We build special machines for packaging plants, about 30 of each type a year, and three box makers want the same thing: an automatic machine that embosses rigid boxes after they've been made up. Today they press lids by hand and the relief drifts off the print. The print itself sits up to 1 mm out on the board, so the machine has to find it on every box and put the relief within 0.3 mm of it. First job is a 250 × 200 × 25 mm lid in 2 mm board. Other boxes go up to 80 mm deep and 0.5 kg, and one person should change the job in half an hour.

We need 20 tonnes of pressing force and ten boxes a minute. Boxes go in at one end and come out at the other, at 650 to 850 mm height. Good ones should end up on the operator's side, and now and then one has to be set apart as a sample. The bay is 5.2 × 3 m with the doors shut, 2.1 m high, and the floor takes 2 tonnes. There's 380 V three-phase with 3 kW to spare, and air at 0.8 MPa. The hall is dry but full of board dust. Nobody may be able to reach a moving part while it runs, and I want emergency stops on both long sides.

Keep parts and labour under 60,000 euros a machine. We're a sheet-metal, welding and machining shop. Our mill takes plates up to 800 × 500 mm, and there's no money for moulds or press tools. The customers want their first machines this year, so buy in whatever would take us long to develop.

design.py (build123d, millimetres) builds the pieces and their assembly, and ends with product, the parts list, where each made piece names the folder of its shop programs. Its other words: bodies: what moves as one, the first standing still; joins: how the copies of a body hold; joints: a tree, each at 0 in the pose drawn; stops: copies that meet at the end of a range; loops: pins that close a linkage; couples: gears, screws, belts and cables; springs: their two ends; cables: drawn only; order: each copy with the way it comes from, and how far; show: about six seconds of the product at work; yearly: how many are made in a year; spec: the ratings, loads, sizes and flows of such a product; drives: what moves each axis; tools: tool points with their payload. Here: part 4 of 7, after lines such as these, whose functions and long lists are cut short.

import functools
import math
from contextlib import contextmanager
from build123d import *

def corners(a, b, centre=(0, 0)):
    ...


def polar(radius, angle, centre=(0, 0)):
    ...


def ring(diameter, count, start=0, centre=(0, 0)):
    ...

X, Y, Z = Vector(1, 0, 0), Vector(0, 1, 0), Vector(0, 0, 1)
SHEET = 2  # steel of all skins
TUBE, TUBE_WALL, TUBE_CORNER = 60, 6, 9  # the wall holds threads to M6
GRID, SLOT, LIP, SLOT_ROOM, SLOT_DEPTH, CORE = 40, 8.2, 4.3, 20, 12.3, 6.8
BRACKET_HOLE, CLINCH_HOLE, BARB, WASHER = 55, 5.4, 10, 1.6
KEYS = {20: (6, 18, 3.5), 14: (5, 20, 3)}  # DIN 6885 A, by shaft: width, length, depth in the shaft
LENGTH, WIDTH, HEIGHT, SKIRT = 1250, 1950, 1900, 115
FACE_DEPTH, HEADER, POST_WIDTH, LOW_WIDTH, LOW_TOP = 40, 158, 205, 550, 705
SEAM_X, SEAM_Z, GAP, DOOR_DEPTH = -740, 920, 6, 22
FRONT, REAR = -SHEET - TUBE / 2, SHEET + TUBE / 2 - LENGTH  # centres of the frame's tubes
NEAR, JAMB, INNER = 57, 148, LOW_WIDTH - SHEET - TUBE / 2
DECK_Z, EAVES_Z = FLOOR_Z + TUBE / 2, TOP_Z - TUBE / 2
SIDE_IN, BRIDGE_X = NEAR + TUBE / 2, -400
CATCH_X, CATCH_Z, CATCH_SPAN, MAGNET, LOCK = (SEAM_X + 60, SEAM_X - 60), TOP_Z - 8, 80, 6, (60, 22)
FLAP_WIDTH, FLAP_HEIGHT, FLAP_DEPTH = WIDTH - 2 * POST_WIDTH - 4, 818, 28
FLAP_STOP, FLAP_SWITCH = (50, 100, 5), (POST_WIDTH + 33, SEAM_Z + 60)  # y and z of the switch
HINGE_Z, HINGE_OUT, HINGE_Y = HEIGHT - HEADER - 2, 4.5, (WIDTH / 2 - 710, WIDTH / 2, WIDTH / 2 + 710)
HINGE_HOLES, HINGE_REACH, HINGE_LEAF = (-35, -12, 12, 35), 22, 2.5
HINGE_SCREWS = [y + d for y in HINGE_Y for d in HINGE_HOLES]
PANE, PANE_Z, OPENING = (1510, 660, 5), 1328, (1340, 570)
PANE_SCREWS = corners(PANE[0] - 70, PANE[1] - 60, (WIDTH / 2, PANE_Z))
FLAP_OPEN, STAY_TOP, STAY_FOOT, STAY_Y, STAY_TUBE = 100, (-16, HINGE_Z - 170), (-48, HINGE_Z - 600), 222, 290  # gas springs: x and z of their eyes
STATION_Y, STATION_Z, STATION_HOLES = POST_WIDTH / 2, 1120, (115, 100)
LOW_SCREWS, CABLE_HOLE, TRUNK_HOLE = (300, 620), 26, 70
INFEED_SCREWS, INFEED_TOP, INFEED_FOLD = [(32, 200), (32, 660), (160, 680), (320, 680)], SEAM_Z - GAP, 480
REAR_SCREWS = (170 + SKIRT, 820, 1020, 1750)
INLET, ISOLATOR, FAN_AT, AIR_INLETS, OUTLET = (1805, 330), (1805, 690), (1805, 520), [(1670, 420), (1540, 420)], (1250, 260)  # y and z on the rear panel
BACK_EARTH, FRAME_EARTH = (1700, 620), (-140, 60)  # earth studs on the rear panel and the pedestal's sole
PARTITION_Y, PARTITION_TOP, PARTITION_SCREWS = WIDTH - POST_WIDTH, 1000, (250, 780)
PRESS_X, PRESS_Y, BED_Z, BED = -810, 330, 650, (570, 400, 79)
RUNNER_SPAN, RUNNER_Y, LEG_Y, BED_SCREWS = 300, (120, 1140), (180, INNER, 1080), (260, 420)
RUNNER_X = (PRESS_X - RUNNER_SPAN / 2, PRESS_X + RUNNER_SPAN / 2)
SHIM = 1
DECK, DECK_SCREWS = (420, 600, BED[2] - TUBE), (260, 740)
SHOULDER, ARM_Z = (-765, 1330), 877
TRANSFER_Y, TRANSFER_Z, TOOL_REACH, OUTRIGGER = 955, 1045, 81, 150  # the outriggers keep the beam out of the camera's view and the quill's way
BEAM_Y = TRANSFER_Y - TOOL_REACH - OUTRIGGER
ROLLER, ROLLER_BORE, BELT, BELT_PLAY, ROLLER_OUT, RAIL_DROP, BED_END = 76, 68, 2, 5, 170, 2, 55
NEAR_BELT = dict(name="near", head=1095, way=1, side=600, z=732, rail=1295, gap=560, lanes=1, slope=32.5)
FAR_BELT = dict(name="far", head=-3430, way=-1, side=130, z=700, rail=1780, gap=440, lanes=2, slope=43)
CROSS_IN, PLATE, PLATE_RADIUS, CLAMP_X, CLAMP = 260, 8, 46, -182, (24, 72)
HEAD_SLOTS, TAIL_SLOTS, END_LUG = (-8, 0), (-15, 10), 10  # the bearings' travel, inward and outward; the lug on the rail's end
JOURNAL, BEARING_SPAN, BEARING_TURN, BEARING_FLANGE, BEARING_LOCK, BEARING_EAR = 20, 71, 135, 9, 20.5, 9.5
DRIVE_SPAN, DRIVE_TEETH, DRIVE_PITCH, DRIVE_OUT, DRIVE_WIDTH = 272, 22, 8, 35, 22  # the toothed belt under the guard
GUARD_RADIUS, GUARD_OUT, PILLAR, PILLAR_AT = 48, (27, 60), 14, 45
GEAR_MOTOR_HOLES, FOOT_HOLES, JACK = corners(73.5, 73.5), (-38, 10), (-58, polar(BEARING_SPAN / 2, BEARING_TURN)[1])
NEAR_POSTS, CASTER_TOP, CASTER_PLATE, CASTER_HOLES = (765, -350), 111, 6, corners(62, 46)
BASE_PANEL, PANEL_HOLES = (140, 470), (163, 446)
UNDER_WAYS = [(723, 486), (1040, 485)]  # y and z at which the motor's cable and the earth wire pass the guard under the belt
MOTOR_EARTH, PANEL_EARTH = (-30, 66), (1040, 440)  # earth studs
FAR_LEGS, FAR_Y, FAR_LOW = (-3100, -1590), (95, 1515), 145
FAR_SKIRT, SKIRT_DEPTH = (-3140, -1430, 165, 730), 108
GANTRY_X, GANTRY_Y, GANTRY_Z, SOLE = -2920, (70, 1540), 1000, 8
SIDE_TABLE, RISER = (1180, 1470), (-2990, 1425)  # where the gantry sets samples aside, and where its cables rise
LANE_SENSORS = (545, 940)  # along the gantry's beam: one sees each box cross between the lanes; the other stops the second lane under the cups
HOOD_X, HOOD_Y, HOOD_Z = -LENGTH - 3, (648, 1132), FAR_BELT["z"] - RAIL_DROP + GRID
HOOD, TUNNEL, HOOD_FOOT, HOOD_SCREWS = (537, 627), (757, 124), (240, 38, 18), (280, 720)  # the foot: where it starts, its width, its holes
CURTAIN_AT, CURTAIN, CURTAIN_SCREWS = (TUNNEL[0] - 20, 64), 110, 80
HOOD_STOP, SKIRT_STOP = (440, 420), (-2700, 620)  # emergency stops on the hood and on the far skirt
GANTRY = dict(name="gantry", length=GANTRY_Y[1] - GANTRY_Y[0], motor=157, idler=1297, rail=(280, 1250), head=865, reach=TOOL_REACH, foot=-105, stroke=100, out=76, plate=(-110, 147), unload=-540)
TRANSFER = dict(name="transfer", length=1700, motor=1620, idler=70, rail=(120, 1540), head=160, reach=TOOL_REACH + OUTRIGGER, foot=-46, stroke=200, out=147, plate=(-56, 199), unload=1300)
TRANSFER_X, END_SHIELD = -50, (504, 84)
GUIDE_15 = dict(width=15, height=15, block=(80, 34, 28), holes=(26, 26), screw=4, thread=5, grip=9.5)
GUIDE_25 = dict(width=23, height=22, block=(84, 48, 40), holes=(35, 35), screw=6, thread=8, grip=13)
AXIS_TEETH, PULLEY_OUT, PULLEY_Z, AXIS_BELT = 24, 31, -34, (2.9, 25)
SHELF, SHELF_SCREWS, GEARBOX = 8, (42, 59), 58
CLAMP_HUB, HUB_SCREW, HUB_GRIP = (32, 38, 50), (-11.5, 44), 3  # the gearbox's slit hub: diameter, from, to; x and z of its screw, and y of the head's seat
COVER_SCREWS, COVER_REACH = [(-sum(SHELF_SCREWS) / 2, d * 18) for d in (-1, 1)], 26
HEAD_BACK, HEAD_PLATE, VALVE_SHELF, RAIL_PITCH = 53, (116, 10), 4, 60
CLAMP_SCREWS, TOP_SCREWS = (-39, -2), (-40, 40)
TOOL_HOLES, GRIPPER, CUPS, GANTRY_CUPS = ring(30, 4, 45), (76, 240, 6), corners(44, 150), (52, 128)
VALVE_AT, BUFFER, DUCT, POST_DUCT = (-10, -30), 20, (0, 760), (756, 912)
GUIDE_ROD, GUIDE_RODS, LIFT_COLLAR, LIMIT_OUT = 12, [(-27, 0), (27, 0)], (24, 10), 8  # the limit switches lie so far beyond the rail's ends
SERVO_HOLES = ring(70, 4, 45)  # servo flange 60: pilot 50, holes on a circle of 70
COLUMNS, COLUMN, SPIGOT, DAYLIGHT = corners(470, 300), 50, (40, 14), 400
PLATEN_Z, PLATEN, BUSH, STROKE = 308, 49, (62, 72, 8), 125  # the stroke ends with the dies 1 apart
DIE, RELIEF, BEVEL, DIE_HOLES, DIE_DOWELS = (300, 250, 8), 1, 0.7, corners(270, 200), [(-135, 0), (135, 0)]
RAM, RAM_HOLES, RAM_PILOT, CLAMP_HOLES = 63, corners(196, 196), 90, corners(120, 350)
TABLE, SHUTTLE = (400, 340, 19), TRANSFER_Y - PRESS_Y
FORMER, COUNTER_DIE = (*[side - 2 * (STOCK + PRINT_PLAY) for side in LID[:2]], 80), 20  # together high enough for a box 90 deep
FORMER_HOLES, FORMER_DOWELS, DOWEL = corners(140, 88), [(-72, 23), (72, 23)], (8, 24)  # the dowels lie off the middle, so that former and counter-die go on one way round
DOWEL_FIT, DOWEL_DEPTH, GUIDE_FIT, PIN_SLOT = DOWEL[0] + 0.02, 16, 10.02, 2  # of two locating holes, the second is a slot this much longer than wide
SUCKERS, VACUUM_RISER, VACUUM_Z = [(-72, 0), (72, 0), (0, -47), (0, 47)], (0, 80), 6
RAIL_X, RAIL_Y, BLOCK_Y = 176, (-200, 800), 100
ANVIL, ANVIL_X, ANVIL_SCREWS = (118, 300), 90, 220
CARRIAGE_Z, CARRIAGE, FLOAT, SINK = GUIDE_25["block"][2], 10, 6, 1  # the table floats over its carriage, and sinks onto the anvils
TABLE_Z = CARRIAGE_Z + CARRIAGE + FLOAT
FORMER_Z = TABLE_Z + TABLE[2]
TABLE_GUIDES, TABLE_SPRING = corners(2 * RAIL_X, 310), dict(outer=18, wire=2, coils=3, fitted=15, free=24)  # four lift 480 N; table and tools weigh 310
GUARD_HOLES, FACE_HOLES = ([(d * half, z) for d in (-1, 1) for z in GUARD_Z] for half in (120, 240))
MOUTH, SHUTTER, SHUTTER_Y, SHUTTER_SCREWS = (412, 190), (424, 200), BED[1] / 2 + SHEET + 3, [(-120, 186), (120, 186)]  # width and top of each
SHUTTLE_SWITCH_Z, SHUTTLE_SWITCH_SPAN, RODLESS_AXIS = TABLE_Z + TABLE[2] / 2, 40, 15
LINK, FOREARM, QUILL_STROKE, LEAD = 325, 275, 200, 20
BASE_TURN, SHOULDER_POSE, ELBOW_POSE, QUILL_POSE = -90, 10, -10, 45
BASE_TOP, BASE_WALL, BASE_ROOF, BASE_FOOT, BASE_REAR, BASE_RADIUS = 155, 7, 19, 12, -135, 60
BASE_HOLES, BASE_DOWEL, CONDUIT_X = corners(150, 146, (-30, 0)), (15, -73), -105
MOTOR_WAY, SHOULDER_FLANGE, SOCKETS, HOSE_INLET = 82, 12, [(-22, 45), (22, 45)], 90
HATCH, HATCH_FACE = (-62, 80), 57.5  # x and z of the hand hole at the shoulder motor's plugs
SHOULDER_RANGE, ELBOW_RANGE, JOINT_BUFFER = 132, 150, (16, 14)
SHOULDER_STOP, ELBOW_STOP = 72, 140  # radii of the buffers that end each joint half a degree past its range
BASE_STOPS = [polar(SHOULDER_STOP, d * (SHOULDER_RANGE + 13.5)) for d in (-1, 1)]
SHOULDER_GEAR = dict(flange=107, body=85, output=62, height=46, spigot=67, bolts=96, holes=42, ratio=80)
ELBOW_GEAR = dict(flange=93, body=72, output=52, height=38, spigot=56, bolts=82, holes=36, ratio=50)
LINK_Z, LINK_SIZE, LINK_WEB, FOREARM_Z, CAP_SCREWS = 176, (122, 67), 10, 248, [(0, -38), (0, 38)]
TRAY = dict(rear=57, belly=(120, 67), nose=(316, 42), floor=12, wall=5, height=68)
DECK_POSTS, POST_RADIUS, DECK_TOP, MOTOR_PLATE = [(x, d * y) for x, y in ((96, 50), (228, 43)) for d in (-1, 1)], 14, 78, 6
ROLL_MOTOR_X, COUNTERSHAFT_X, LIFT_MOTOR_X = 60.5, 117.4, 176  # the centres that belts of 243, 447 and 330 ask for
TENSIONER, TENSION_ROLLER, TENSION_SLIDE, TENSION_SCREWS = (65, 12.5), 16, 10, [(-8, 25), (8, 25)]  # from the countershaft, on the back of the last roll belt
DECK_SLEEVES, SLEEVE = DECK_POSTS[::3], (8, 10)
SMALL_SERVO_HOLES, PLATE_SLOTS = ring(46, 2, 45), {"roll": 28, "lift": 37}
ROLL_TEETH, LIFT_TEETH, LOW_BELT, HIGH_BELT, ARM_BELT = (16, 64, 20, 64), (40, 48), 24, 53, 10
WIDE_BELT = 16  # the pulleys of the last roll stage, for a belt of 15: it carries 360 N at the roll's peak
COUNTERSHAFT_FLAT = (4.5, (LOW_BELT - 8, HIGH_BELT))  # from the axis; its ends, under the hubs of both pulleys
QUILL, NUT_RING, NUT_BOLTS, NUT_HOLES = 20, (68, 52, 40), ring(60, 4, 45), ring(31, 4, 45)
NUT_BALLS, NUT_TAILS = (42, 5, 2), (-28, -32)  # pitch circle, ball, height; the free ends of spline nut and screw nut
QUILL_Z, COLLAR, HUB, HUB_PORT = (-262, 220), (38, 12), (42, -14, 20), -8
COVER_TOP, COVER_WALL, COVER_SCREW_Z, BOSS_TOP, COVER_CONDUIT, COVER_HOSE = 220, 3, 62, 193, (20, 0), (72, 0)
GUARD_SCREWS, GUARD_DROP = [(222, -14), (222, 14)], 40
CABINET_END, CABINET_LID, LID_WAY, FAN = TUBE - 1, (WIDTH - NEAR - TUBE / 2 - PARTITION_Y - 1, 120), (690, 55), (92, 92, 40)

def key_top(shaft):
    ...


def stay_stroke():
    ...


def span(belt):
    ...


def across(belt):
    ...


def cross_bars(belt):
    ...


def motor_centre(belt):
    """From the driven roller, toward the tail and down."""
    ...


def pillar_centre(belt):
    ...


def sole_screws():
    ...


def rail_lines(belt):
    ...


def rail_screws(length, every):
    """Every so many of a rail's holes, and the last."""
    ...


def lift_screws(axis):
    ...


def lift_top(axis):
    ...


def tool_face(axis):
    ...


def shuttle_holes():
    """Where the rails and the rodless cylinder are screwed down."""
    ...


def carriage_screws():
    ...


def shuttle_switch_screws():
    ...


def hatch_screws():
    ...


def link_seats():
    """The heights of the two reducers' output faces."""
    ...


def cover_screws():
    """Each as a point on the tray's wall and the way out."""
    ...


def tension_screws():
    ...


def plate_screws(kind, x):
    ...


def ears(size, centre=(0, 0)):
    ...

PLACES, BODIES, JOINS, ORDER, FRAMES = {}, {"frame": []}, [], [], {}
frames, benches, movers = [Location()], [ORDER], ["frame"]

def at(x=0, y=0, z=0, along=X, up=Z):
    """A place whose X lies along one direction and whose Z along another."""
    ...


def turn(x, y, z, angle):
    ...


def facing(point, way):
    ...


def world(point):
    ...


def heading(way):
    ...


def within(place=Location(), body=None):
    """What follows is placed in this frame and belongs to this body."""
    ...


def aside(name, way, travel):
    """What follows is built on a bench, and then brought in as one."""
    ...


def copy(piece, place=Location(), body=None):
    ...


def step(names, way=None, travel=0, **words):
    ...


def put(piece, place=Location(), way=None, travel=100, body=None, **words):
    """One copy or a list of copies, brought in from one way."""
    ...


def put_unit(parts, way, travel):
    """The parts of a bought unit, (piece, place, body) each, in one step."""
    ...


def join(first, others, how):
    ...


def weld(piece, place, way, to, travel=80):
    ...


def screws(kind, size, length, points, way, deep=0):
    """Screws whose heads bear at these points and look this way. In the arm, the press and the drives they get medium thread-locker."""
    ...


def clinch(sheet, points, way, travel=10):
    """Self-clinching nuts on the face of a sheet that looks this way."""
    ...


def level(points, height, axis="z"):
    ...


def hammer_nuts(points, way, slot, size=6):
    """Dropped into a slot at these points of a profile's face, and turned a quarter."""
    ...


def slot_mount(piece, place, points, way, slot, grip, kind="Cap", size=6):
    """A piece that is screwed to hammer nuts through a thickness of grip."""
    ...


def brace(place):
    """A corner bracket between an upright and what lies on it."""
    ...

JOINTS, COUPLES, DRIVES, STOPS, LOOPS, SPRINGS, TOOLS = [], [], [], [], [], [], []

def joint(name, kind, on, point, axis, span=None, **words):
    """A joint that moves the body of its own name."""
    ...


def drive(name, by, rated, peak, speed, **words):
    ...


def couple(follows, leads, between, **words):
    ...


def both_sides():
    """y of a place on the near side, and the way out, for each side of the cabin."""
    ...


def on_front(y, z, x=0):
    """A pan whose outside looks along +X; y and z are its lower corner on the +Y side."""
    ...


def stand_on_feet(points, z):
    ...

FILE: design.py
def close_front():
    for k, (side, _) in enumerate(both_sides(), 1):
        join(put("Cable bush", at(-SHEET, side(STATION_Y), STATION_Z, Y, -X), -X, 80), f"Post skin-{k}", "snap")
    for piece, y, inner, way in (("Near low housing", LOW_WIDTH, LOW_WIDTH, Y), ("Far low housing", WIDTH - LOW_WIDTH, WIDTH - LOW_WIDTH, -Y)):
        with aside(piece.lower(), X, 100):
            clinch(put(piece, on_front(y, SKIRT)), [(-SHEET, inner - way.Y * u, z) for u, z in INFEED_SCREWS[2:]], -X)
        screws("Button", 5, 10, [(FRONT + 8, inner, z) for z in LOW_SCREWS], way)
    y, z = WIDTH - FLAP_SWITCH[0], FLAP_SWITCH[1]
    put("Door switch", at(-FLAP_DEPTH, y, z, Z, X), X, 40)
    screws("Cap", 4, 10, [(5 - FLAP_DEPTH, y, z + d * CATCH_SPAN / 2) for d in (-1, 1)], X)
    with aside("flap", X, 100), within(body="flap"):
        flap = put("Flap", on_front((WIDTH + FLAP_WIDTH) / 2, SEAM_Z))
        join(put("Door magnet", at(-SHEET, y, z, Z, -X), -X, 40), flap, "glue")
        for y in HINGE_Y:
            weld("Hinge backing", on_front(y, HINGE_Z - HINGE_REACH, -SHEET), -X, flap, 40)
        for side, out in both_sides():
            weld("Stay stud", at(STAY_TOP[0], side(STAY_Y), STAY_TOP[1], X, -out), -X, flap, 40)
        put("Flap pane", at(0, WIDTH / 2, PANE_Z, Y, X), X)
        screws("Button", 5, 16, level(PANE_SCREWS, PANE[2], "x"), X)
        put("Lock nut M5", [facing(p, -X) for p in level(PANE_SCREWS, -SHEET, "x")], -X, 40)
    for y in HINGE_Y:
        put_unit([("Hinge fixed leaf", at(HINGE_OUT, y, HINGE_Z, Y, X), "frame"), ("Hinge moving leaf", at(HINGE_OUT, y, HINGE_Z, -Y, X), "flap")], X, 30)
    screws("Button", 5, 10, [(HINGE_LEAF, y, HINGE_Z + HINGE_REACH) for y in HINGE_SCREWS], X)
    with within(body="flap"):
        screws("Button", 5, 10, [(HINGE_LEAF, y, HINGE_Z - HINGE_REACH) for y in HINGE_SCREWS], X)
    for name, (side, out) in zip(("near stay", "far stay"), both_sides()):
        top, foot = (Vector(x, side(STAY_Y), z) for x, z in (STAY_TOP, STAY_FOOT))
        place = at(*top, out.cross(foot - top) * -1, foot - top)
        stay, through_roof = [copy("Gas spring tube", place, name), copy("Gas spring rod", place, f"{name} rod")], [list(out * -30), [-150, 0, 0], [0, 0, 900]]
        step(stay, path=through_roof)
        step([copy("Button screw M5x10", facing(point - out * 10.2, -out), body) for point, body in ((top, "flap"), (foot, "frame"))], path=through_roof)
        joint(name, "hinge", "flap", top, Y)
        joint(f"{name} rod", "slide", name, top - out * 5, (foot - top).normalized(), [0, stay_stroke()])
        LOOPS.append({"between": [f"{name} rod", "frame"], "at": world(foot), "axis": heading(Y)})
    joint("flap", "hinge", "frame", (HINGE_OUT, WIDTH / 2, HINGE_Z), -Y, [0, FLAP_OPEN], holds_by=stay, after={"pc swivel": 95})
    STOPS.append({"joint": "flap", "at": FLAP_OPEN, "between": stay[::-1]})
    STOPS.append({"joint": "flap", "at": 0, "between": [flap, "Flap stop-1"]})


def close_back():
    with aside("inlets", -X, 600):
        clinch(put("Lower back panel", at(-LENGTH, 0, 0, Y, X)), level([BACK_EARTH, *ears(FAN, FAN_AT)], -LENGTH, "x"), -X)
        earth_stud(at(SHEET - LENGTH, *BACK_EARTH, -Z, X))
        with within(at(SHEET - LENGTH, 0, 0, Y, X)):
            screw_on("Cabinet fan", FAN, FAN_AT)
        inlets()
    put("Upper back panel", at(-LENGTH, 0, 0, Y, X), -X, 600)
    screws("Button", 5, 10, [(-LENGTH, y, z) for y in (NEAR, WIDTH - NEAR) for z in REAR_SCREWS], -X)


def keyed_pulley(piece, shaft, width, length, way):
    """The key goes into its seat, and the pulley over it with a set screw of this length."""
    key = KEYS[shaft][0]
    put(f"Parallel key {key}", at(0, 0, width / 2), X, 10)
    with aside(f"{movers[-1]} pulley", way, 40):
        wheel = put(piece)
        screws("Set", key, length, [(key_top(shaft) + length, 0, width / 2)], X)
    return wheel


def build_conveyor(belt):
    """Rails, beds, rollers, belts and the drive, on a bench."""
    name, way, side, z = belt["name"], belt["way"], belt["side"], belt["z"]
    title, middle = name.title(), belt["head"] - way * span(belt) / 2
    rail_z, faces = z - RAIL_DROP, ((side, -Y), (side + across(belt), Y))
    lines = rail_lines(belt)
    for lane, (a, b) in enumerate(zip(lines[::2], lines[1::2]), 1):
        with aside(f"{name} lane {lane}", Z, 100):
            put(f"{title} belt bed", at(middle - span(belt) / 2 + BED_END, b - GRID / 2, z + ROLLER / 2 - 0.2, X, -Z))
            put(f"{title} cross bar", [at(middle + x, a + GRID / 2 + SHEET, rail_z) for x in cross_bars(belt)], -Z)
            for y, out in ((a, -Y), (b, Y)):
                put(f"{title} rail", at(middle, y, rail_z, X * -out.Y), out)
                screws("Cap", 8, 25, [Vector(middle + x, y, rail_z) - out * (GRID / 2 - LIP) for x in cross_bars(belt)], out)

    def upright(x, face, out, point, start, thickness, toward, angle=0):
        """A flat piece beside the conveyor, its X toward the roller's end and its Y up."""
        up = Y * -toward
        lean = polar(1, angle)
        return at(x + toward * point[0], face + out.Y * (start + thickness * (up.Y != out.Y)), z + point[1], Vector(toward * lean[0], 0, lean[1]), up)

    def bearing(x, y, z, out, along, body, bolted=True):
        with within(at(x, y, z, along, out)):
            put_unit([("Flange bearing", at(), "frame"), ("Flange bearing ring", at(), body)], Z, 70)
            screws("Cap", 8, 25 if bolted else 16, level(ring(BEARING_SPAN, 2), BEARING_FLANGE), Z)
            if bolted:
                put("Nut M8", [facing(p, -Z) for p in level(ring(BEARING_SPAN, 2), -PLATE)], -Z, 12)
            with within(body=body):
                screws("Set", 4, 5, [(0, JOURNAL / 2 + 5, BEARING_LOCK)], Y)

    def pulley(x, z, body):
        with within(at(x, side - DRIVE_OUT, z, X, -Y), body):
            return keyed_pulley("Drive pulley", JOURNAL, DRIVE_WIDTH, 10, Z)

    tubes = []
    for body, toward in ((f"{name} belt", way), (f"{name} tail roller", -way)):
        x = middle + toward * span(belt) / 2
        with aside(body, X * toward, 100), within(body=body):
            tubes.append(put(f"{title} roller tube", at(x, side + GRID, z, X, Y)))
            for face, out in faces:
                weld("Drive journal" if toward == way and out == -Y else "Journal", at(x, face - out.Y * GRID, z, X, out), out, tubes[-1])
        for face, out in faces:
            points = [(x + toward * CLAMP_X, face, rail_z + d * GRID / 2) for d in (-1, 1)]
            hammer_nuts(points, out, X)
            piece, rail_end = "End plate" if toward == way else "Tail plate", Vector(x - toward * ROLLER_OUT, face - out.Y * GRID / 2, rail_z)
            with aside(f"{piece.lower()} {len(PLACES.get(piece, [])) + 1}", out, 80):
                plate = put(piece, upright(x, face, out, (0, 0), 0, PLATE, toward))
                weld("End lug", at(*rail_end, -out, X * toward), -out, plate, 30)
                weld("Take-up block", at(x + toward * JACK[0], face + out.Y * PLATE, z + JACK[1], X, out), out, plate, 30)
            screws("Cap", 8, 30, [rail_end + Vector(toward * END_LUG, 0, d * GRID / 2) for d in (-1, 1)], X * toward)
            lean = polar(1, BEARING_TURN)
            bearing(x, face + out.Y * PLATE, z, out, Vector(toward * lean[0], 0, lean[1]), body)
            ear = lean[0] * BEARING_SPAN / 2 - BEARING_EAR
            screws("Hexagon", 6, 45, [(x + toward * (ear - 45), face + out.Y * (PLATE + 6), z + JACK[1])], X * -toward)
            put("Clamp strip", upright(x, face, out, (CLAMP_X, -RAIL_DROP), PLATE, PLATE, toward), out, 40)
            screws("Button", 6, 25, [Vector(p) + out * 2 * PLATE for p in points], out)
        joint(body, "hinge", "frame", (x, side, z), Y)
    for y in lines[::2]:
        lane = put(f"{title} belt", at(middle - span(belt) / 2, y + GRID / 2 + BELT_PLAY, z, X, Y), in_place="wound")  # drawn in open, and spliced on the machine
        couple(f"{name} tail roller", f"{name} belt", tubes[::-1], belt=lane)

    head, centre, rotor = belt["head"], motor_centre(belt), f"{name} belt motor"
    x, low = head + way * centre[0], z + centre[1]
    points = [(x + way * u, side + GRID / 2, rail_z - GRID) for u in FOOT_HOLES]
    hammer_nuts(points, -Z, X)
    with aside(f"{name} motor plate", -Z, 60):
        foot = put("Motor plate foot", at(x, side + GRID / 2, rail_z - GRID, X * way))
        weld(f"{title} motor plate", upright(head, side, -Y, centre, -PLATE, PLATE, way), -Z, foot)
    screws("Cap", 6, 18, [Vector(p) - Z * PLATE for p in points], -Z)
    earth_stud(at(x + way * MOTOR_EARTH[0], side + PLATE, low + MOTOR_EARTH[1], X * -way, Y))
    place = at(x, side + PLATE, low, X, -Y)
    motor = put_unit([("Gear motor", at(x, side + PLATE, low, -Z, -Y), "frame"), ("Gear motor shaft", place, rotor)], Y, 90)
    with within(place):
        screws("Cap", 6, 20, level(GEAR_MOTOR_HOLES, PLATE), Z)
    bearing(x, side, low, -Y, Z, rotor, False)
    u, v = pillar_centre(belt)
    normal = Vector(way * math.sin(math.radians(belt["slope"])), 0, -math.cos(math.radians(belt["slope"])))
    with aside(f"{name} guard back", -Y, 60):
        pillar = put("Guard pillar", at(x + way * u, side, low + v, normal, -Y))
        weld("Guard back", upright(head, side, -Y, centre, GUARD_OUT[0], SHEET, way, belt["slope"]), -Y, pillar)
    screws("Cap", 6, 20, [(x + way * u, side + PLATE, low + v)], Y)
    wheels = [pulley(x, low, rotor), pulley(head, z, f"{name} belt")]
    loop = put("Drive belt", upright(head, side, -Y, centre, DRIVE_OUT + 1, DRIVE_WIDTH - 2, way, belt["slope"]), in_place="wound")  # endless; slipped over, then tensioned by sliding the motor plate
    with aside(f"{name} guard", -Y, 70):
        band = put("Guard band", upright(head, side, -Y, centre, GUARD_OUT[0], GUARD_OUT[1] - GUARD_OUT[0], way, belt["slope"]))
        weld("Guard cover", upright(head, side, -Y, centre, GUARD_OUT[1], SHEET, way, belt["slope"]), -Y, band)
    screws("Button", 4, 10, [Vector(x + way * u, side - sum(GUARD_OUT) / 2 + d * 8, low + v) + normal * (PILLAR / 2 + SHEET) for d in (-1, 1)], normal)
    joint(rotor, "hinge", "frame", (x, side, low), Y)
    couple(rotor, f"{name} belt", wheels, belt=loop)
    drive(f"{name} belt", motor, 24, 45, 760)  # 0.5 m/s, 600 N on the belt


def photocell(belt, foot, tip, aim):
    """Fitted and aimed once the conveyor stands in its place."""
    with within(at(foot, rail_lines(belt)[0], belt["z"] - RAIL_DROP + GRID)):
        hammer_nuts([(-13, 0, 0)], Z, X)
        arm = put(f"{belt['name'].title()} sensor arm", at(), Z, 60)
        screws("Cap", 6, 16, [(-13, 0, 6)], Z, 50)
        reach = (Vector(tip) - Vector(5, 0, 16)).normalized()
        join(put("Photocell", at(*tip, reach.cross(Vector(aim)).cross(reach), reach), reach, 30), arm, "clamp")


def near_conveyor():
    belt = NEAR_BELT
    lines, top = rail_lines(belt), belt["z"] - RAIL_DROP - GRID
    with aside("near conveyor", X, 700):
        build_conveyor(belt)
        for x, inward in zip(NEAR_POSTS, (-X, X)):
            for y in lines:
                with aside(f"post {len(PLACES.get('Conveyor post', [])) + 1}", -Z, 60), within(at(x, y, 0)):
                    put("Conveyor post")
                    put("Caster plate", at(0, 0, CASTER_TOP), -Z, 30)
                    screws("Countersunk", 8, 25, [(0, 0, CASTER_TOP + 0.05)], -Z)
                    put_unit([("Caster fork", at(0, 0, 0, -inward), "frame"), ("Caster wheel", at(-10 * inward.X, 0, 37.5, X, Y), "frame")], -Z, 30)
                    screws("Button", 6, 10, level(CASTER_HOLES, CASTER_TOP - 3), -Z)
                brace(at(x + inward.X * GRID / 2, y, top, inward))
        guard = slot_mount("Under-belt guard", at(0, 0, 0, Y, X), [(20, y, top) for y in lines], -Z, X, SHEET, "Button")
        join(guard, put("Cable bush", [at(SHEET, *p, Y, X) for p in UNDER_WAYS], X, 20), "snap")
        for y, out, x in ((lines[0], -Y, NEAR_POSTS[0] + GRID / 2), (lines[1], Y, NEAR_POSTS[1] - GRID / 2)):
            face = y + out.Y * GRID / 2
            slot_mount("Base side panel", at(x, face + out.Y * SHEET, BASE_PANEL[0], X * out.Y, -out), [(u, face, z) for u in NEAR_POSTS for z in PANEL_HOLES], out, Z, SHEET, "Button")
        for x, out in zip(NEAR_POSTS, (X, -X)):
            face = x + out.X * GRID / 2
            slot_mount("Base end panel", at(min(face, face + out.X * SHEET), 0, 0, Y, X), [(face, y, z) for y in lines for z in PANEL_HOLES], out, Z, SHEET, "Button")
        with within(at(NEAR_POSTS[0] + GRID / 2 + SHEET, 0, 0, Y, X)):
            clinch("Base end panel-1", [(*PANEL_EARTH, 0)], Z)
            earth_stud(at(*PANEL_EARTH, -SHEET, Y, -Z))


def close_infeed():
    """Once the conveyor stands in its place, two sheets close the front beside it and tie it to the cabin."""
    belt = NEAR_BELT
    for piece, face, edge, out in (("Near infeed guard", belt["side"], LOW_WIDTH, -Y), ("Far infeed guard", belt["side"] + across(belt), WIDTH - LOW_WIDTH, Y)):
        ties = [(18, face, belt["z"] - RAIL_DROP + d * GRID / 2) for d in (-1, 1)]
        points = [(SHEET, edge + out.Y * u, z) for u, z in INFEED_SCREWS]
        hammer_nuts(ties, out, X)
        put(piece, at(0, face, 0, Y, X), X)
        screws("Button", 5, 10, points[:2], X)
        screws("Button", 4, 8, points[2:], X)
        screws("Button", 6, 12, [Vector(p) + out * SHEET for p in ties], out)


def emergency_stop(place):
    with within(place):
        put("Emergency stop", at(), Z, 60)
        put("Button nut", at(0, 0, -SHEET - 6), -Z, 50)


def hood():
    """It closes the cabin's rear opening; the boxes leave by a low tunnel with a light curtain."""
    with within(at(HOOD_X, 0, HOOD_Z)):
        feet = [(-x, y + d * HOOD_FOOT[2], 0) for x in HOOD_SCREWS for y, d in zip(HOOD_Y, (-1, 1))]
        hammer_nuts(feet, Z, X)
        with aside("hood", Z, 700):
            sides = [put("Near hood side", at(0, HOOD_Y[0], 0, X, -Y)), put("Far hood side", at(0, HOOD_Y[1], 0, -X, Y), Y)]
            roof = weld("Hood roof", at(0, HOOD_Y[0], HOOD[1], -X, -Z), Z, sides)
            weld("Tunnel roof", at(0, HOOD_Y[0], TUNNEL[1], -X, -Z), -X, [roof, *sides])
            for y, out in zip(HOOD_Y, (-Y, Y)):
                put("Light curtain", at(-CURTAIN_AT[0], y, CURTAIN_AT[1], -X, -out), -out, 30)
                screws("Button", 5, 10, [(-CURTAIN_AT[0], y + out.Y * SHEET, CURTAIN_AT[1] + d * CURTAIN_SCREWS / 2) for d in (-1, 1)], out)
            emergency_stop(at(-HOOD_STOP[0], HOOD_Y[0] - SHEET, HOOD_STOP[1], X, -Y))
            join(put("Cable bush", at(-HOOD_STOP[0], HOOD_Y[1] + SHEET, HOOD_STOP[1], X, Y), Y, 20), sides[1], "snap")
        screws("Button", 6, 12, [Vector(p) + Z * SHEET for p in feet], Z)


def far_conveyor():
    belt = FAR_BELT
    beam_z, top = belt["z"] - RAIL_DROP - GRID - TUBE / 2, FAR_SKIRT[3]
    with aside("far conveyor", -X, 600):
        with aside("far frame", Z, 10):
            sills, legs = [], []
            for k, y in enumerate(FAR_Y):
                sills.append(put("Far sill", at(0, y, FAR_LOW + TUBE / 2), Y))
                legs.append([weld("Far leg", at(x, y, 0), Z, sills[-1]) for x in FAR_LEGS])
                for x in FAR_LEGS:
                    weld("Foot pad", at(x, y, FAR_LOW), -Z, sills[-1], 20)
            beams = [weld("Far cross beam", at(x, 0, beam_z), X, pair) for x, pair in zip(FAR_LEGS, zip(*legs))]
            table = weld("Side table", at(FAR_LEGS[0] - TUBE / 2, SIDE_TABLE[1], top, X, -Z), Z, beams)
            for piece, y, face, out, pair in zip(("Near skirt", "Far skirt"), FAR_Y, (0, sum(FAR_Y)), (-Y, Y), legs):
                stringer = weld("Far stringer", at(0, y, top - SHEET - TUBE / 2), Z, pair)
                weld(piece, at(FAR_SKIRT[1], face, FAR_SKIRT[2], X * out.Y, -out), out, stringer, 120)
            stand_on_feet([(x, y) for x in FAR_LEGS for y in FAR_Y], FAR_LOW)
        join(put("Trunk bush", at(*RISER, top), Z, 20), table, "snap")
        emergency_stop(at(SKIRT_STOP[0], sum(FAR_Y), SKIRT_STOP[1], X, Y))
        with aside("far belts", Z, 400):
            build_conveyor(belt)
            points = [(x, y, beam_z + TUBE / 2) for x in FAR_LEGS for y in rail_lines(belt)]
            hammer_nuts(points, -Z, X)
        screws("Cap", 6, 16, [Vector(p) - Z * TUBE_WALL for p in points], -Z, TUBE)
        gantry()


def cups(points):
    """Set in the slots of a plate that lies on z = 0."""
    put("Suction cup", [at(*p) for p in points], -Z, 40)
    put("Nut M8", [at(*p, GRIPPER[2]) for p in points], Z, 30)


def limit_places(axis):
    return [end + d * LIMIT_OUT for end, d in zip(axis["rail"], (-1, 1))]


def build_axis(axis):
    """Beam, guide, belt drive and lifting head, on a bench."""
    name, title = axis["name"], axis["name"].title()
    FRAMES[name] = frames[-1]
    wheel, rotor, idler, lift = (f"{name} {part}" for part in ("pulley", "motor", "idler", "lift"))
    start, end = axis["rail"]
    put(f"{title} beam", at(0, GRID / 2, 0))
    points = [(start + x, 0, GRID / 2) for x in rail_screws(end - start, 3)]
    hammer_nuts(points, -Y, X, 4)
    put(f"{title} rail", at(start, 0, GRID / 2, X, -Y), -Y, 40)
    screws("Cap", 4, 20, [Vector(p) - Y * GUIDE_15["grip"] for p in points], -Y)
    carriage = put("Head guide block", at(axis["head"], 0, GRID / 2, X, -Y), X, end - axis["head"] + 50, name)
    half = GUIDE_15["block"][0] / 2
    travel = [start + half - axis["head"], end - half - axis["head"]]
    for x, value in zip((start - BUFFER / 2, end + BUFFER / 2), travel):
        STOPS.append({"joint": name, "at": value, "between": [carriage, slot_mount("Buffer", at(x, 0, GRID / 2, X, -Y), [(x, 0, GRID / 2)], -Y, X, 10)]})
    for x in limit_places(axis):
        slot_mount("Limit switch", at(x, GRID / 2, -GRID, X, -Z), [(x, GRID / 2, -GRID)], -Z, X, 3, size=4)

    inward = X * math.copysign(1, axis["idler"] - axis["motor"])
    for x, way in ((axis["motor"], inward), (axis["idler"], -inward)):
        points = [(x - way.X * u, 0, -GRID / 2) for u in SHELF_SCREWS]
        hammer_nuts(points, -Y, X)
        with aside(f"{name} {'drive' if way == inward else 'return'}", -Y, 80), within(at(x, -PULLEY_OUT, 0, way)):
            if way == inward:
                put("Gearbox bracket")
                box = put_unit([("Gearbox", at(0, 0, SHELF), "frame"), ("Gearbox output", at(0, 0, SHELF), wheel), ("Gearbox input", at(0, 0, SHELF), rotor)], Z, 60)
                screws("Cap", 5, 18, level(SERVO_HOLES, 0), -Z)
                top = SHELF + GEARBOX
                motor = put_unit([("Servo 400", at(0, 0, top, -X, -Z), "frame"), ("Servo 400 shaft", at(0, 0, top, X, -Z), rotor)], Z, 50)
                screws("Cap", 5, 16, level(SERVO_HOLES, top + 7), Z)
                with within(at(0, 0, SHELF), rotor):
                    screws("Cap", 4, 10, level([HUB_SCREW], HUB_GRIP, "y"), Y, 28)
                join(box[2], motor[1], "clamp")
                with within(at(0, 0, PULLEY_Z), wheel):
                    pulley = keyed_pulley("Axis pulley", 14, AXIS_BELT[1] + 2, 8, -Z)
            else:
                put("Idler bracket")
                _, free = put_unit([("Idler stud", at(0, 0, PULLEY_Z), "frame"), ("Idler wheel", at(0, 0, PULLEY_Z), idler)], -Z, 50)
        screws("Cap", 6, 70, [Vector(p) - Y * 2 * PULLEY_OUT for p in points], -Y)
    loop = put(f"{title} belt", at(min(axis["motor"], axis["idler"]), -PULLEY_OUT, PULLEY_Z + 1), in_place="wound")  # endless; slipped over with the idler slid in
    for x, way in ((axis["motor"], inward), (axis["idler"], -inward)):
        with within(at(x, -PULLEY_OUT, 0, way)):
            put("Pulley cover", at(), -Z, 40)
            screws("Cap", 4, 10, level(COVER_SCREWS, -GRID - 3), -Z)

    front, shelf, out = HEAD_BACK + HEAD_PLATE[1], axis["plate"][1], axis["reach"]
    with within(at(axis["head"]), name):
        put("Head spacer", at(0, -GUIDE_15["block"][2], GRID / 2, X, -Y), -Y, 60)
        clamp = put("Belt clamp", at(0, AXIS_BELT[0] + 6 - HEAD_BACK, 0, X, -Y), -Z, 60)
        with aside(f"{name} head plate", -Y, 60):
            put(f"{title} head plate", at(0, -HEAD_BACK, 0, X, -Y))
            if axis is TRANSFER:
                put("Outrigger", [at(0, -front, z, X, -Y) for _, z in lift_screws(axis)[::2]], -Y, 30)
                screws("Cap", 5, 16, level(lift_screws(axis), -HEAD_BACK - 5.5, "y"), Y)
        screws("Cap", 4, 35, level(corners(*GUIDE_15["holes"], (0, GRID / 2)), 4.5 - front, "y"), -Y)
        screws("Cap", 4, 14, [(0, 4.5 - front, z) for z in CLAMP_SCREWS], -Y)
        cylinder = put_unit([(f"{title} lift cylinder", at(0, -out), name), (f"{title} lift rods", at(0, -out), lift)], -Y, 60)
        screws("Cap", 5, 35, level(lift_screws(axis), -out - 9.5, "y"), -Y)
        lift_ends, landing = [axis["out"] - axis["stroke"], axis["out"]], cylinder[1]
        if axis is GANTRY:
            collars = put("Lift collar", [turn(x, y - out, lift_top(axis), -90) for x, y in GUIDE_RODS], Z, 50, lift)
            join(cylinder[1], collars, "clamp")
            lift_ends[0], landing = 0, collars[0]
        with aside(f"{name} valves", Z, 40), within(at(0, 0, shelf)):
            put("Valve shelf")
            put("Head valve" if axis is GANTRY else "Head ejector", at(*VALVE_AT, VALVE_SHELF), Z, 30)
            screws("Cap", 4, 8, [(VALVE_AT[0] + d * 42, VALVE_AT[1], VALVE_SHELF + 4) for d in (-1, 1)], Z)
            put("Vacuum switch", at(-95, VALVE_AT[1], 0, X, -Z), -Z, 30)
            screws("Cap", 4, 8, [(-95 + d * 28, VALVE_AT[1], -4) for d in (-1, 1)], -Z)
        screws("Cap", 4, 12, [(x, HEAD_PLATE[1] / 2 - front, shelf + VALVE_SHELF) for x in TOP_SCREWS], Z)
        with within(at(0, -out, tool_face(axis) - GRIPPER[2]), lift):
            points = [(x, 0) for x in GANTRY_CUPS] if axis is GANTRY else CUPS
            with aside(f"{name} tool", -Z, 40):
                tool = put("Tool bar" if axis is GANTRY else "Gripper plate")
                cups(points)
            screws("Cap", 4, 14, level(TOOL_HOLES, 0), -Z)
            TOOLS.append({"on": tool, "at": world((sum(x for x, _ in points) / len(points), 0, -41)), "payload_kg": 1})
        joint(name, "slide", "frame", (0, -14, GRID / 2), X, travel, **({"after": {"shuttle": SHUTTLE}} if axis is TRANSFER else {}))
        joint(lift, "slide", name, (0, -out, axis["foot"]), Z, lift_ends, after={name: axis["unload"]})
    STOPS.extend({"joint": lift, "at": value, "between": [moving, cylinder[0]]} for value, moving in zip(lift_ends, (landing, cylinder[1])))
    for body, x in ((wheel, axis["motor"]), (rotor, axis["motor"]), (idler, axis["idler"])):
        joint(body, "hinge", "frame", (x, -PULLEY_OUT, 0), Z)
    couple(wheel, name, [pulley, clamp], belt=loop, ratio=360 / (AXIS_TEETH * 5))
    couple(idler, wheel, [free, pulley], belt=loop)
    couple(rotor, wheel, [box[2], box[1]], ratio=5, unit=True)
    drive(name, motor, 300, 900, 1000)
    if axis is GANTRY:
        drive(lift, cylinder, 140, 185, 400)  # at 0.6 MPa
    else:
        drive(lift, cylinder, 70, 120, 400, brake=True)


def gantry():
    top, centre = FAR_SKIRT[3], GANTRY_X - GRID
    for y, inward, sill in zip(GANTRY_Y, (Y, -Y), FAR_Y):
        with aside(f"gantry post {FAR_Y.index(sill) + 1}", Z, 60), within(at(centre, y - inward.Y * GRID / 2, 0, X * inward.Y)):
            join(put("Gantry post"), put("Post cap", at(0, 0, GANTRY_Z + GRID), Z, 15), "press")
            put("Post sole", at(0, 0, top), -Z, 30)
            screws("Countersunk", 8, 25, [(d * GRID / 2, 0, top + 0.05) for d in (-1, 1)], -Z)
        screws("Cap", 6, 16, [(x, sill, top + SOLE) for x in sole_screws()], Z)
    with aside("gantry", Z, 300), within(at(GANTRY_X, GANTRY_Y[0], GANTRY_Z, Y)):
        build_axis(GANTRY)
        slot_mount("Wiring duct", at(DUCT[0], GRID / 2, GRID), [(x, GRID / 2, GRID) for x in (DUCT[0] + 42, DUCT[1] - 38)], Z, X, 2, size=4)
        slot_mount("Gantry regulator", at(135, GRID, GRID / 2, -X, Y), [(135 + d * 18, GRID, GRID / 2) for d in (-1, 1)], Y, X, 3)
        for x in LANE_SENSORS:
            slot_mount("Lane sensor", at(x, GRID / 2, -GRID, X, -Z), [(x + d * 46, GRID / 2, -GRID) for d in (-1, 1)], -Z, X, 3)
    for y, inward in zip(GANTRY_Y, (Y, -Y)):
        screws("Cap", 8, 45, [(GANTRY_X - GRID / 2, y - inward.Y * (GRID - SLOT_DEPTH - 0.7), GANTRY_Z + d * GRID / 2) for d in (-1, 1)], -inward)
        brace(at(GANTRY_X - GRID / 2, y, GANTRY_Z - GRID, inward))
    y = GANTRY_Y[0] - GRID / 2
    slot_mount("Post duct", at(GANTRY_X, y, POST_DUCT[0], Z, X), [(GANTRY_X, y, z) for z in (POST_DUCT[0] + 42, POST_DUCT[1] - 38)], X, Z, 2, size=4)


def transfer():
    with within(at(TRANSFER_X, BEAM_Y, TRANSFER_Z, -X)):
        points = [(TRANSFER_X - x, GRID, d * GRID / 2) for x in (BRIDGE_X, REAR) for d in (-1, 1)]
        with aside("transfer", -Y, 100):
            build_axis(TRANSFER)
            put("Beam end plate", at(-3, GRID / 2, 0, Y, X), -X, 30)
            screws("Button", 8, 20, [(-3, GRID / 2, d * GRID / 2) for d in (-1, 1)], -X)
            hammer_nuts(points, Y, X)
        screws("Cap", 6, 16, [Vector(p) + Y * TUBE_WALL for p in points], Y, TUBE)


def build_shuttle():
    """Carriage, shutter, sprung table and the lower tools."""
    top, face = CARRIAGE_Z + CARRIAGE, FORMER_Z + FORMER[2]
    put("Shuttle carriage", at(0, 0, CARRIAGE_Z), Z, 60)
    screws("Button", 6, 16, level(carriage_screws(), top), Z)
    with aside("shutter", Z, 60):
        shutter = put("Shutter", at(0, SHUTTER_Y + SHEET, top, X, -Y))
        join(put("Cable bush", at(VACUUM_RISER[0], SHUTTER_Y + SHEET, FORMER_Z + VACUUM_Z, X, Y), Y, 20), shutter, "snap")
    screws("Button", 6, 12, level(SHUTTER_SCREWS, top + SHEET), Z)
    for p in TABLE_GUIDES:
        spring = put("Table spring", at(*p, top), Z, 30)
        SPRINGS.append({"copy": spring, "from": ["shuttle", world((*p, top))], "to": ["table", world((*p, top + TABLE_SPRING["fitted"]))]})
    with aside("table", Z, 60), within(body="table"):
        table = put("Shuttle table", at(0, 0, TABLE_Z))
        join(table, put("Die dowel", [at(*p, FORMER_Z - DOWEL[1] / 2) for p in FORMER_DOWELS], Z, 30), "press")
        join(table, put("Shuttle magnet", at(0, -TABLE[1] / 2, SHUTTLE_SWITCH_Z, X, -Y), -Y, 20), "glue")
    guides = put("Table guide", [at(*p, top) for p in TABLE_GUIDES], Z, 45)
    with within(body="table"):
        with aside("former", Z, 60):
            former = put("Former", at(0, 0, FORMER_Z))
            join(former, put("Die dowel", [at(*p, face - DOWEL_DEPTH) for p in FORMER_DOWELS], Z, 30), "press")
            put("Hose barb", at(VACUUM_RISER[0], FORMER[1] / 2, FORMER_Z + VACUUM_Z, X, Y), Y, 10)
        put("Counter-die", at(0, 0, face), Z, 60)
        floor = face + COUNTER_DIE - 9
        put("Washer", [at(*p, floor) for p in FORMER_HOLES], Z, 15)
        screws("Cap", 6, 100, level(FORMER_HOLES, floor + WASHER), Z)
    return table, guides[0]


def guard_press():
    """Sheets on all four sides; the ram has air only while the shuttle is in, with its shutter before the mouth."""
    for out in (-X, X):
        face = out.X * BED[0] / 2
        put("Press guard", at(min(face, face + out.X * SHEET), 0, 0, Y, X), out, 60)
        screws("Button", 6, 12, level(GUARD_HOLES, face + out.X * SHEET, "x"), out)
    face = BED[1] / 2
    put("Press front guard", at(0, face + SHEET, 0, X, -Y), Y, 60)
    with aside("press back guard", -Y, 30):
        back = put("Press back guard", at(0, -face, 0, X, -Y))
        clinch(back, level(shuttle_switch_screws(), -face - SHEET, "y"), -Y)
        join(put("Cable bush", at(0, -face - SHEET, RODLESS_AXIS + 2, X, -Y), -Y, 20), back, "snap")
        put("Shuttle switch", at(0, -face, SHUTTLE_SWITCH_Z, X, Y), Y, 30)
        screws("Cap", 4, 10, level(shuttle_switch_screws(), 5 - face, "y"), Y)
    for out in (-Y, Y):
        screws("Button", 6, 12, level(FACE_HOLES, out.Y * (face + SHEET), "y"), out)


def press():
    with within(at(PRESS_X, PRESS_Y, BED_Z)):
        under_bed, under_deck = ([(x - PRESS_X, y) for x in RUNNER_X for y in ys] for ys in ([y - PRESS_Y for y in BED_SCREWS], DECK_SCREWS))
        put("Shim", [at(*p) for p in level(under_bed, -BED[2]) + level(under_deck, -DECK[2])], Z, 20)  # peeled until bed and deck lie in one plane
        put("Press bed", at(), Z, 1400)
        screws("Cap", 10, 25, level(under_bed, -BED[2] - SHIM - TUBE_WALL), -Z, TUBE)
        put("Shuttle deck", at(), Z, 100)
        screws("Button", 6, 30, level(under_deck, 0), Z)
        put("Anvil", [at(d * ANVIL_X) for d in (-1, 1)], Z, 50)
        screws("Cap", 8, 55, level(corners(2 * ANVIL_X, ANVIL_SCREWS), TABLE_Z - SINK - 12), Z)
        put("Shuttle rail", [at(d * RAIL_X, RAIL_Y[0], 0, Y) for d in (-1, 1)], Z, 60)
        holes = shuttle_holes()
        screws("Cap", 6, 25, level(holes[:-4], GUIDE_25["grip"]), Z)
        rodless = put_unit([("Rodless cylinder", at(), "frame"), ("Rodless slider", at(0, SHUTTLE), "shuttle")], Z, 60)
        screws("Cap", 6, 35, level(holes[-4:], 23), Z)
        with within(at(0, SHUTTLE), "shuttle"):
            for y in (-BLOCK_Y, BLOCK_Y):
                put("Shuttle guide block", [at(d * RAIL_X, y, 0, Y) for d in (-1, 1)], Y, RAIL_Y[1] - SHUTTLE - y + 45)
            table, guide = build_shuttle()
        put("Press column", [at(*p) for p in COLUMNS], Z, 40)
        screws("Cap", 20, 100, level(COLUMNS, -BED[2]), -Z)
        top = DAYLIGHT + BED[2]
        with aside("press head", Z, 1100):
            put("Press crown", at(0, 0, DAYLIGHT, X, -Z))
            cylinder = put_unit([("Press cylinder", at(0, 0, top), "frame"), ("Press ram", at(0, 0, PLATEN_Z + PLATEN), "ram")], Z, 220)
            screws("Cap", 20, 70, level(RAM_HOLES, top + 35), Z)
            with aside("platen", -Z, 60), within(at(0, 0, PLATEN_Z), "ram"):
                platen = put("Platen")
                join(platen, put("Platen bush", [at(*p) for p in COLUMNS], Z, 70), "press")
                join(platen, put("Die dowel", [at(*p, 1 - DIE[2]) for p in DIE_DOWELS], -Z, 30), "press")
            with within(at(0, 0, PLATEN_Z, X, -Z), "ram"):
                screws("Cap", 20, 60, [(0, 0, -22)], Z)
                put("Relief die", at(), Z, 30)
                screws("Cap", 6, 50, level(DIE_HOLES, 6.5 - PLATEN), -Z)
        screws("Cap", 20, 100, level(COLUMNS, top), Z)
        guard_press()
        joint("shuttle", "slide", "frame", (0, SHUTTLE, CARRIAGE_Z / 2), -Y, [0, SHUTTLE])
        joint("table", "slide", "shuttle", (0, SHUTTLE, FORMER_Z - TABLE[2] / 4), -Z, [0, SINK], after={"shuttle": SHUTTLE})
        joint("ram", "slide", "frame", (0, 0, PLATEN_Z), -Z, [0, STROKE])
    for name, unit, stroke in (("shuttle", rodless, SHUTTLE), ("ram", cylinder, STROKE)):
        STOPS.extend({"joint": name, "at": value, "between": unit[::-1]} for value in (0, stroke))
    STOPS.extend({"joint": "table", "at": value, "between": [table, other]} for value, other in ((0, guide), (SINK, "Anvil-1")))
    drive("shuttle", rodless, 290, 390, 800)
    drive("ram", cylinder, 245000, 245000, 200, brake=True)  # this force in the 10 mm of the power stroke, 5 kN on the way there


def strain_wave(title, gear, name, fixed, output, face, sockets):
    """Motor, wave generator and reducer of one joint; z = 0 is the reducer's mounting face, and the motor's flange lies at face."""
    rotor = f"{name} motor"
    motor = put_unit([("Servo 400", at(0, 0, face, sockets), fixed), ("Servo 400 shaft", at(0, 0, face), rotor)], -Z, 50)
    screws("Cap", 5, 14, level(SERVO_HOLES, face - 7), -Z)
    generator = put(f"{title} wave generator", at(), Z, 30, rotor)
    join(generator, motor[1], "glue")  # two set screws on the shaft's flat, and retaining compound
    put(f"{title} O-ring", at(0, 0, -0.575), Z, 30)
    _, spline = put_unit([(f"{title} reducer", at(), fixed), (f"{title} flexspline", output, "shoulder")], Z, 60)
    couple(rotor, name, [generator, spline], ratio=gear["ratio"] * (1 if fixed == name else -1), unit=True)
    return motor


def fit_pulley(piece, place, way, size, length, flat, body, width=ARM_BELT):
    with within(place, body):
        wheel = put(piece, at(), way, 40)
        screws("Set", size, length, [(flat + length, 0, width + 4.5)], X)
    return wheel


def fit_nut(piece, pulley, end, body):
    """A rotary nut in its ring, whose flange bears on z = 0, and the pulley on its end."""
    *_, nut = put_unit([("Nut support ring", at(), "elbow"), ("Nut bearing balls", at(), "elbow"), (piece, at(), body)], -Z, 50)
    screws("Cap", 4, 14, level(NUT_BOLTS, -6), -Z)
    with within(at(0, 0, end + 2), body):
        wheel = put(pulley, at(), Z, 30)
        screws("Cap", 4, 20, level(NUT_HOLES, ARM_BELT + 1), Z)
    return nut, wheel


def fit_bearing(place, way, shaft):
    outer, inner = put_unit([("Bearing outer ring", place, "elbow"), ("Bearing inner ring", place, "countershaft")], way, 20)
    join(inner, shaft, "press")
    return outer

def build_forearm():
    floor, rim = TRAY["floor"], TRAY["height"]
    tray = put("Forearm")
    join(tray, put("Dowel sleeve", [at(*p, rim - SLEEVE[1] / 2) for p in DECK_SLEEVES], Z, 20), "press")
    put("Joint buffer", at(ELBOW_STOP, 0, 0, X, -Z), -Z, 20)
    with within(at(0, 0, 0, X, -Z)):
        elbow = strain_wave("Elbow", ELBOW_GEAR, "elbow", "elbow", turn(0, 0, 0, ELBOW_POSE), -floor, Y)
        screws("Cap", 5, 20, level(ring(ELBOW_GEAR["bolts"], 8, 22.5), 10), Z)
    with within(at(FOREARM)):
        spline_nut, spline_pulley = fit_nut("Spline nut", "Spline nut pulley", LOW_BELT - 2, "roll")
    with aside("countershaft", Z, 90), within(at(COUNTERSHAFT_X)):
        shaft = put("Countershaft", body="countershaft")
        pinion = fit_pulley("Countershaft pinion", at(0, 0, LOW_BELT + WIDE_BELT, X, -Z), Z, 4, 6, COUNTERSHAFT_FLAT[0], "countershaft", WIDE_BELT)
        wheel = fit_pulley("Countershaft wheel", at(0, 0, HIGH_BELT + ARM_BELT, X, -Z), -Z, 4, 6, COUNTERSHAFT_FLAT[0], "countershaft")
        join(fit_bearing(at(0, 0, floor - 7), -Z, shaft), tray, "press")
        join(fit_bearing(at(0, 0, rim), Z, shaft), "Motor deck-1", "glue")  # anaerobic bearing retainer of medium strength, which a puller frees
    tensioner = (COUNTERSHAFT_X + TENSIONER[0], TENSIONER[1])
    with aside("tensioner", Z, 70), within(at(*tensioner, floor)):
        put("Tension slide")
        _, roller = put_unit([("Tension stud", at(0, 0, TENSION_SLIDE), "elbow"), ("Tension roller", at(0, 0, TENSION_SLIDE), "roll idler")], Z, 20)
    screws("Cap", 4, 20, level(tension_screws(), floor + TENSION_SLIDE), Z)
    joint("roll idler", "hinge", "elbow", (*tensioner, LOW_BELT), Z)
    # The three belts are endless, and are laid round their pulleys before the deck goes on
    second = put("Roll second belt", at(COUNTERSHAFT_X, 0, LOW_BELT + 0.5), in_place="wound")
    with aside("motor deck", Z, 60):
        put("Motor deck")
        with within(at(FOREARM, 0, DECK_TOP, X, -Z)):
            screw_nut, screw_pulley = fit_nut("Screw nut", "Screw nut pulley", DECK_TOP - HIGH_BELT - ARM_BELT - 2, "screw nut")
    screws("Cap", 5, 25, level(DECK_POSTS, DECK_TOP), Z)
    motors, wheels = {}, {}
    for kind, x, servo, holes, size, shaft_size, grub in (("roll", ROLL_MOTOR_X, "Servo 100", SMALL_SERVO_HOLES, 4, 8, 3), ("lift", LIFT_MOTOR_X, "Servo 200", SERVO_HOLES, 5, 14, 4)):
        face = DECK_TOP + MOTOR_PLATE
        with aside(f"{kind} motor", Z, 50), within(at(x)):
            put(f"{kind.title()} motor plate", at(0, 0, DECK_TOP))
            motors[kind] = put_unit([(servo, at(0, 0, face, -X if kind == "lift" else Y, -Z), "elbow"), (f"{servo} shaft", at(0, 0, face, X, -Z), f"{kind} motor")], Z, 50)
            screws("Cap", size, 12, level(holes, face + 7), Z)
            wheels[kind] = fit_pulley(f"{kind.title()} motor pulley", at(0, 0, HIGH_BELT), -Z, grub, 5, shaft_size / 2 - 1, f"{kind} motor")
        screws("Cap", 4, 14, level(plate_screws(kind, x), face), Z)
    first = put("Roll first belt", at(ROLL_MOTOR_X, 0, HIGH_BELT + 0.5), in_place="wound")
    lifting = put("Lift belt", at(LIFT_MOTOR_X, 0, HIGH_BELT + 0.5), in_place="wound")
    with within(at(FOREARM), "quill"):
        quill = put("Quill", at(), Z, BOSS_TOP - QUILL_Z[0] + 10)
        ends = [-QUILL_POSE, QUILL_STROKE - QUILL_POSE]
        for z, way, value, nut in ((DECK_TOP - NUT_TAILS[1] - ends[0], Z, ends[0], screw_nut), (NUT_TAILS[0] - ends[1] - COLLAR[1], -Z, ends[1], spline_nut)):
            collar = put("Stop collar", at(0, 0, z), way, 100)
            join(collar, quill, "clamp")
            STOPS.append({"joint": "quill", "at": value, "between": [collar, nut]})
    with aside("cover", Z, 170):
        put("Forearm cover")
        put("Conduit gland", at(*COVER_CONDUIT, COVER_TOP), Z, 20)
        put("Gland nut", at(*COVER_CONDUIT, COVER_TOP - COVER_WALL - 6), -Z, 170)
    for point, out in cover_screws():
        screws("Button", 4, 8, [point + out * (COVER_WALL + 0.4)], out)
    put("Nut guard", at(), -Z, 10 - QUILL_Z[0])
    screws("Cap", 4, 12, level(GUARD_SCREWS, -4), -Z)
    for body, x in (("elbow motor", 0), ("roll motor", ROLL_MOTOR_X), ("countershaft", COUNTERSHAFT_X), ("lift motor", LIFT_MOTOR_X), ("screw nut", FOREARM)):
        joint(body, "hinge", "elbow", (x, 0, floor), Z)
    joint("roll", "hinge", "elbow", (FOREARM, 0, 0), Z, [-360, 360])
    joint("quill", "slide", "roll", (FOREARM, 0, 0), Z, ends)
    couple("countershaft", "roll", [pinion, spline_pulley], belt=second)
    couple("roll idler", "countershaft", [roller, pinion], belt=second, crossed=True)
    couple("roll motor", "countershaft", [wheels["roll"], wheel], belt=first)
    couple("screw nut", "quill", [screw_nut, quill], ratio=-360 / LEAD, unit=True)  # it also turns with the roll, to keep the quill's height
    couple("lift motor", "screw nut", [wheels["lift"], screw_pulley], belt=lifting)
    drive("elbow", elbow, 25, 56, 600)
    drive("quill", motors["lift"], 200, 600, 1100, brake=True, **{"with": "roll"})
    drive("roll", motors["roll"], 3.7, 11, 2000)


def scara():
    face, (shoulder, elbow) = BASE_TOP + SHOULDER_FLANGE, link_seats()
    with within(turn(*SHOULDER, ARM_Z, BASE_TURN)):
        FRAMES["base"] = frames[-1]
        join(put("Dowel", at(*BASE_DOWEL, -14), Z, 30), "Pedestal plate-1", "press")
        with aside("arm base", Z, 40):
            put("Arm base")
            put("Arm socket", [at(BASE_REAR + 0.3, y, z, Y, -X) for y, z in SOCKETS], -X, 20)
            put("Conduit gland", at(CONDUIT_X, 0, BASE_TOP), Z, 20)
            put("Joint buffer", [at(*p, BASE_TOP) for p in BASE_STOPS], Z, 20)
            with aside("shoulder drive", Z, 130), within(at(0, 0, face)):
                put("Shoulder flange", at(0, 0, -SHOULDER_FLANGE))
                motor = strain_wave("Shoulder", SHOULDER_GEAR, "shoulder", "frame", turn(0, 0, 0, SHOULDER_POSE - BASE_TURN), -SHOULDER_FLANGE - 5, -X)
            screws("Cap", 5, 35, level(ring(SHOULDER_GEAR["bolts"], 8, 22.5), face + 10), Z)
            put("Link cap", at(HATCH[0], HATCH_FACE, HATCH[1], Z, Y), Y, 20)
            screws("Button", 4, 8, level(hatch_screws(), HATCH_FACE + SHEET, "y"), Y)
        screws("Cap", 8, 25, level(BASE_HOLES, BASE_FOOT), Z)
        home = SHOULDER_POSE - BASE_TURN
        joint("shoulder", "hinge", "frame", (0, 0, face), Z, [-SHOULDER_RANGE - home, SHOULDER_RANGE - home], after={"quill": 110, "elbow": -115})  # in the cabin the controller narrows both arm joints' ranges
        joint("shoulder motor", "hinge", "frame", (0, 0, face), Z)
        drive("shoulder", motor, 63, 137, 375)
        with within(turn(0, 0, 0, home), "shoulder"):
            with aside("first link", Z, 60):
                put("First link")
                put("Joint buffer", at(SHOULDER_STOP, 0, LINK_Z, X, -Z), -Z, 20)
            screws("Cap", 6, 20, level(ring(SHOULDER_GEAR["holes"], 6), shoulder + LINK_WEB), Z)
            put("Link cap", at(0, 0, LINK_Z + LINK_SIZE[1]), Z, 20)
            screws("Button", 4, 8, level(CAP_SCREWS, LINK_Z + LINK_SIZE[1] + SHEET), Z)
            joint("elbow", "hinge", "shoulder", (LINK, 0, FOREARM_Z), Z, [-ELBOW_RANGE - ELBOW_POSE, ELBOW_RANGE - ELBOW_POSE], after={"shoulder": -31, "quill": 82, "roll": 51, "transfer": TRANSFER["unload"]})
            with aside("forearm", Z, 60), within(turn(LINK, 0, FOREARM_Z, ELBOW_POSE), "elbow"):
                FRAMES["forearm"] = frames[-1]
                build_forearm()
            screws("Cap", 6, 20, level(ring(ELBOW_GEAR["holes"], 6, 0, (LINK, 0)), elbow - LINK_WEB), -Z, 40)
            put("Link cap", at(LINK, 0, LINK_Z - SHEET), -Z, 20)
            screws("Button", 4, 8, [(LINK, y, LINK_Z - SHEET) for _, y in CAP_SCREWS], -Z)
            with within(turn(LINK, 0, FOREARM_Z, ELBOW_POSE) * at(FOREARM, 0, QUILL_Z[0]), "quill"):
                with aside("gripper", -Z, 40):
                    put("Gripper hub")
                    put("Hose barb", at(), Z, 30)
                    for out in (X, Y, -X, -Y):
                        put("Hose barb", facing(out * HUB[0] / 2 + Z * HUB_PORT, out), out, 10)
                    with within(at(0, 0, HUB[1] - GRIPPER[2])):
                        plate = put("Gripper plate", at(), -Z, 20)
                        screws("Cap", 4, 14, level(TOOL_HOLES, 0), -Z)
                        cups(CUPS)
                        TOOLS.append({"on": plate, "at": world((0, 0, -41)), "payload_kg": 2})
                screws("Set", 6, 10, [(QUILL / 2 + 9, 0, 12)], X)


def screw_on(piece, size, centre):
    name = put(piece, at(*centre), Z, 60)
    screws("Cap", 4, 8, level(ears(size, centre), 3), Z)
    return name


def earth_stud(place):
    with within(place):
        put("Earth lug", at(), Z, 20)
        screws("Cap", 4, 8, [(0, 0, 1.5)], Z)


PARTITION_FRAME = at(FRONT - TUBE / 2, PARTITION_Y, DECK_Z, -X, Y)
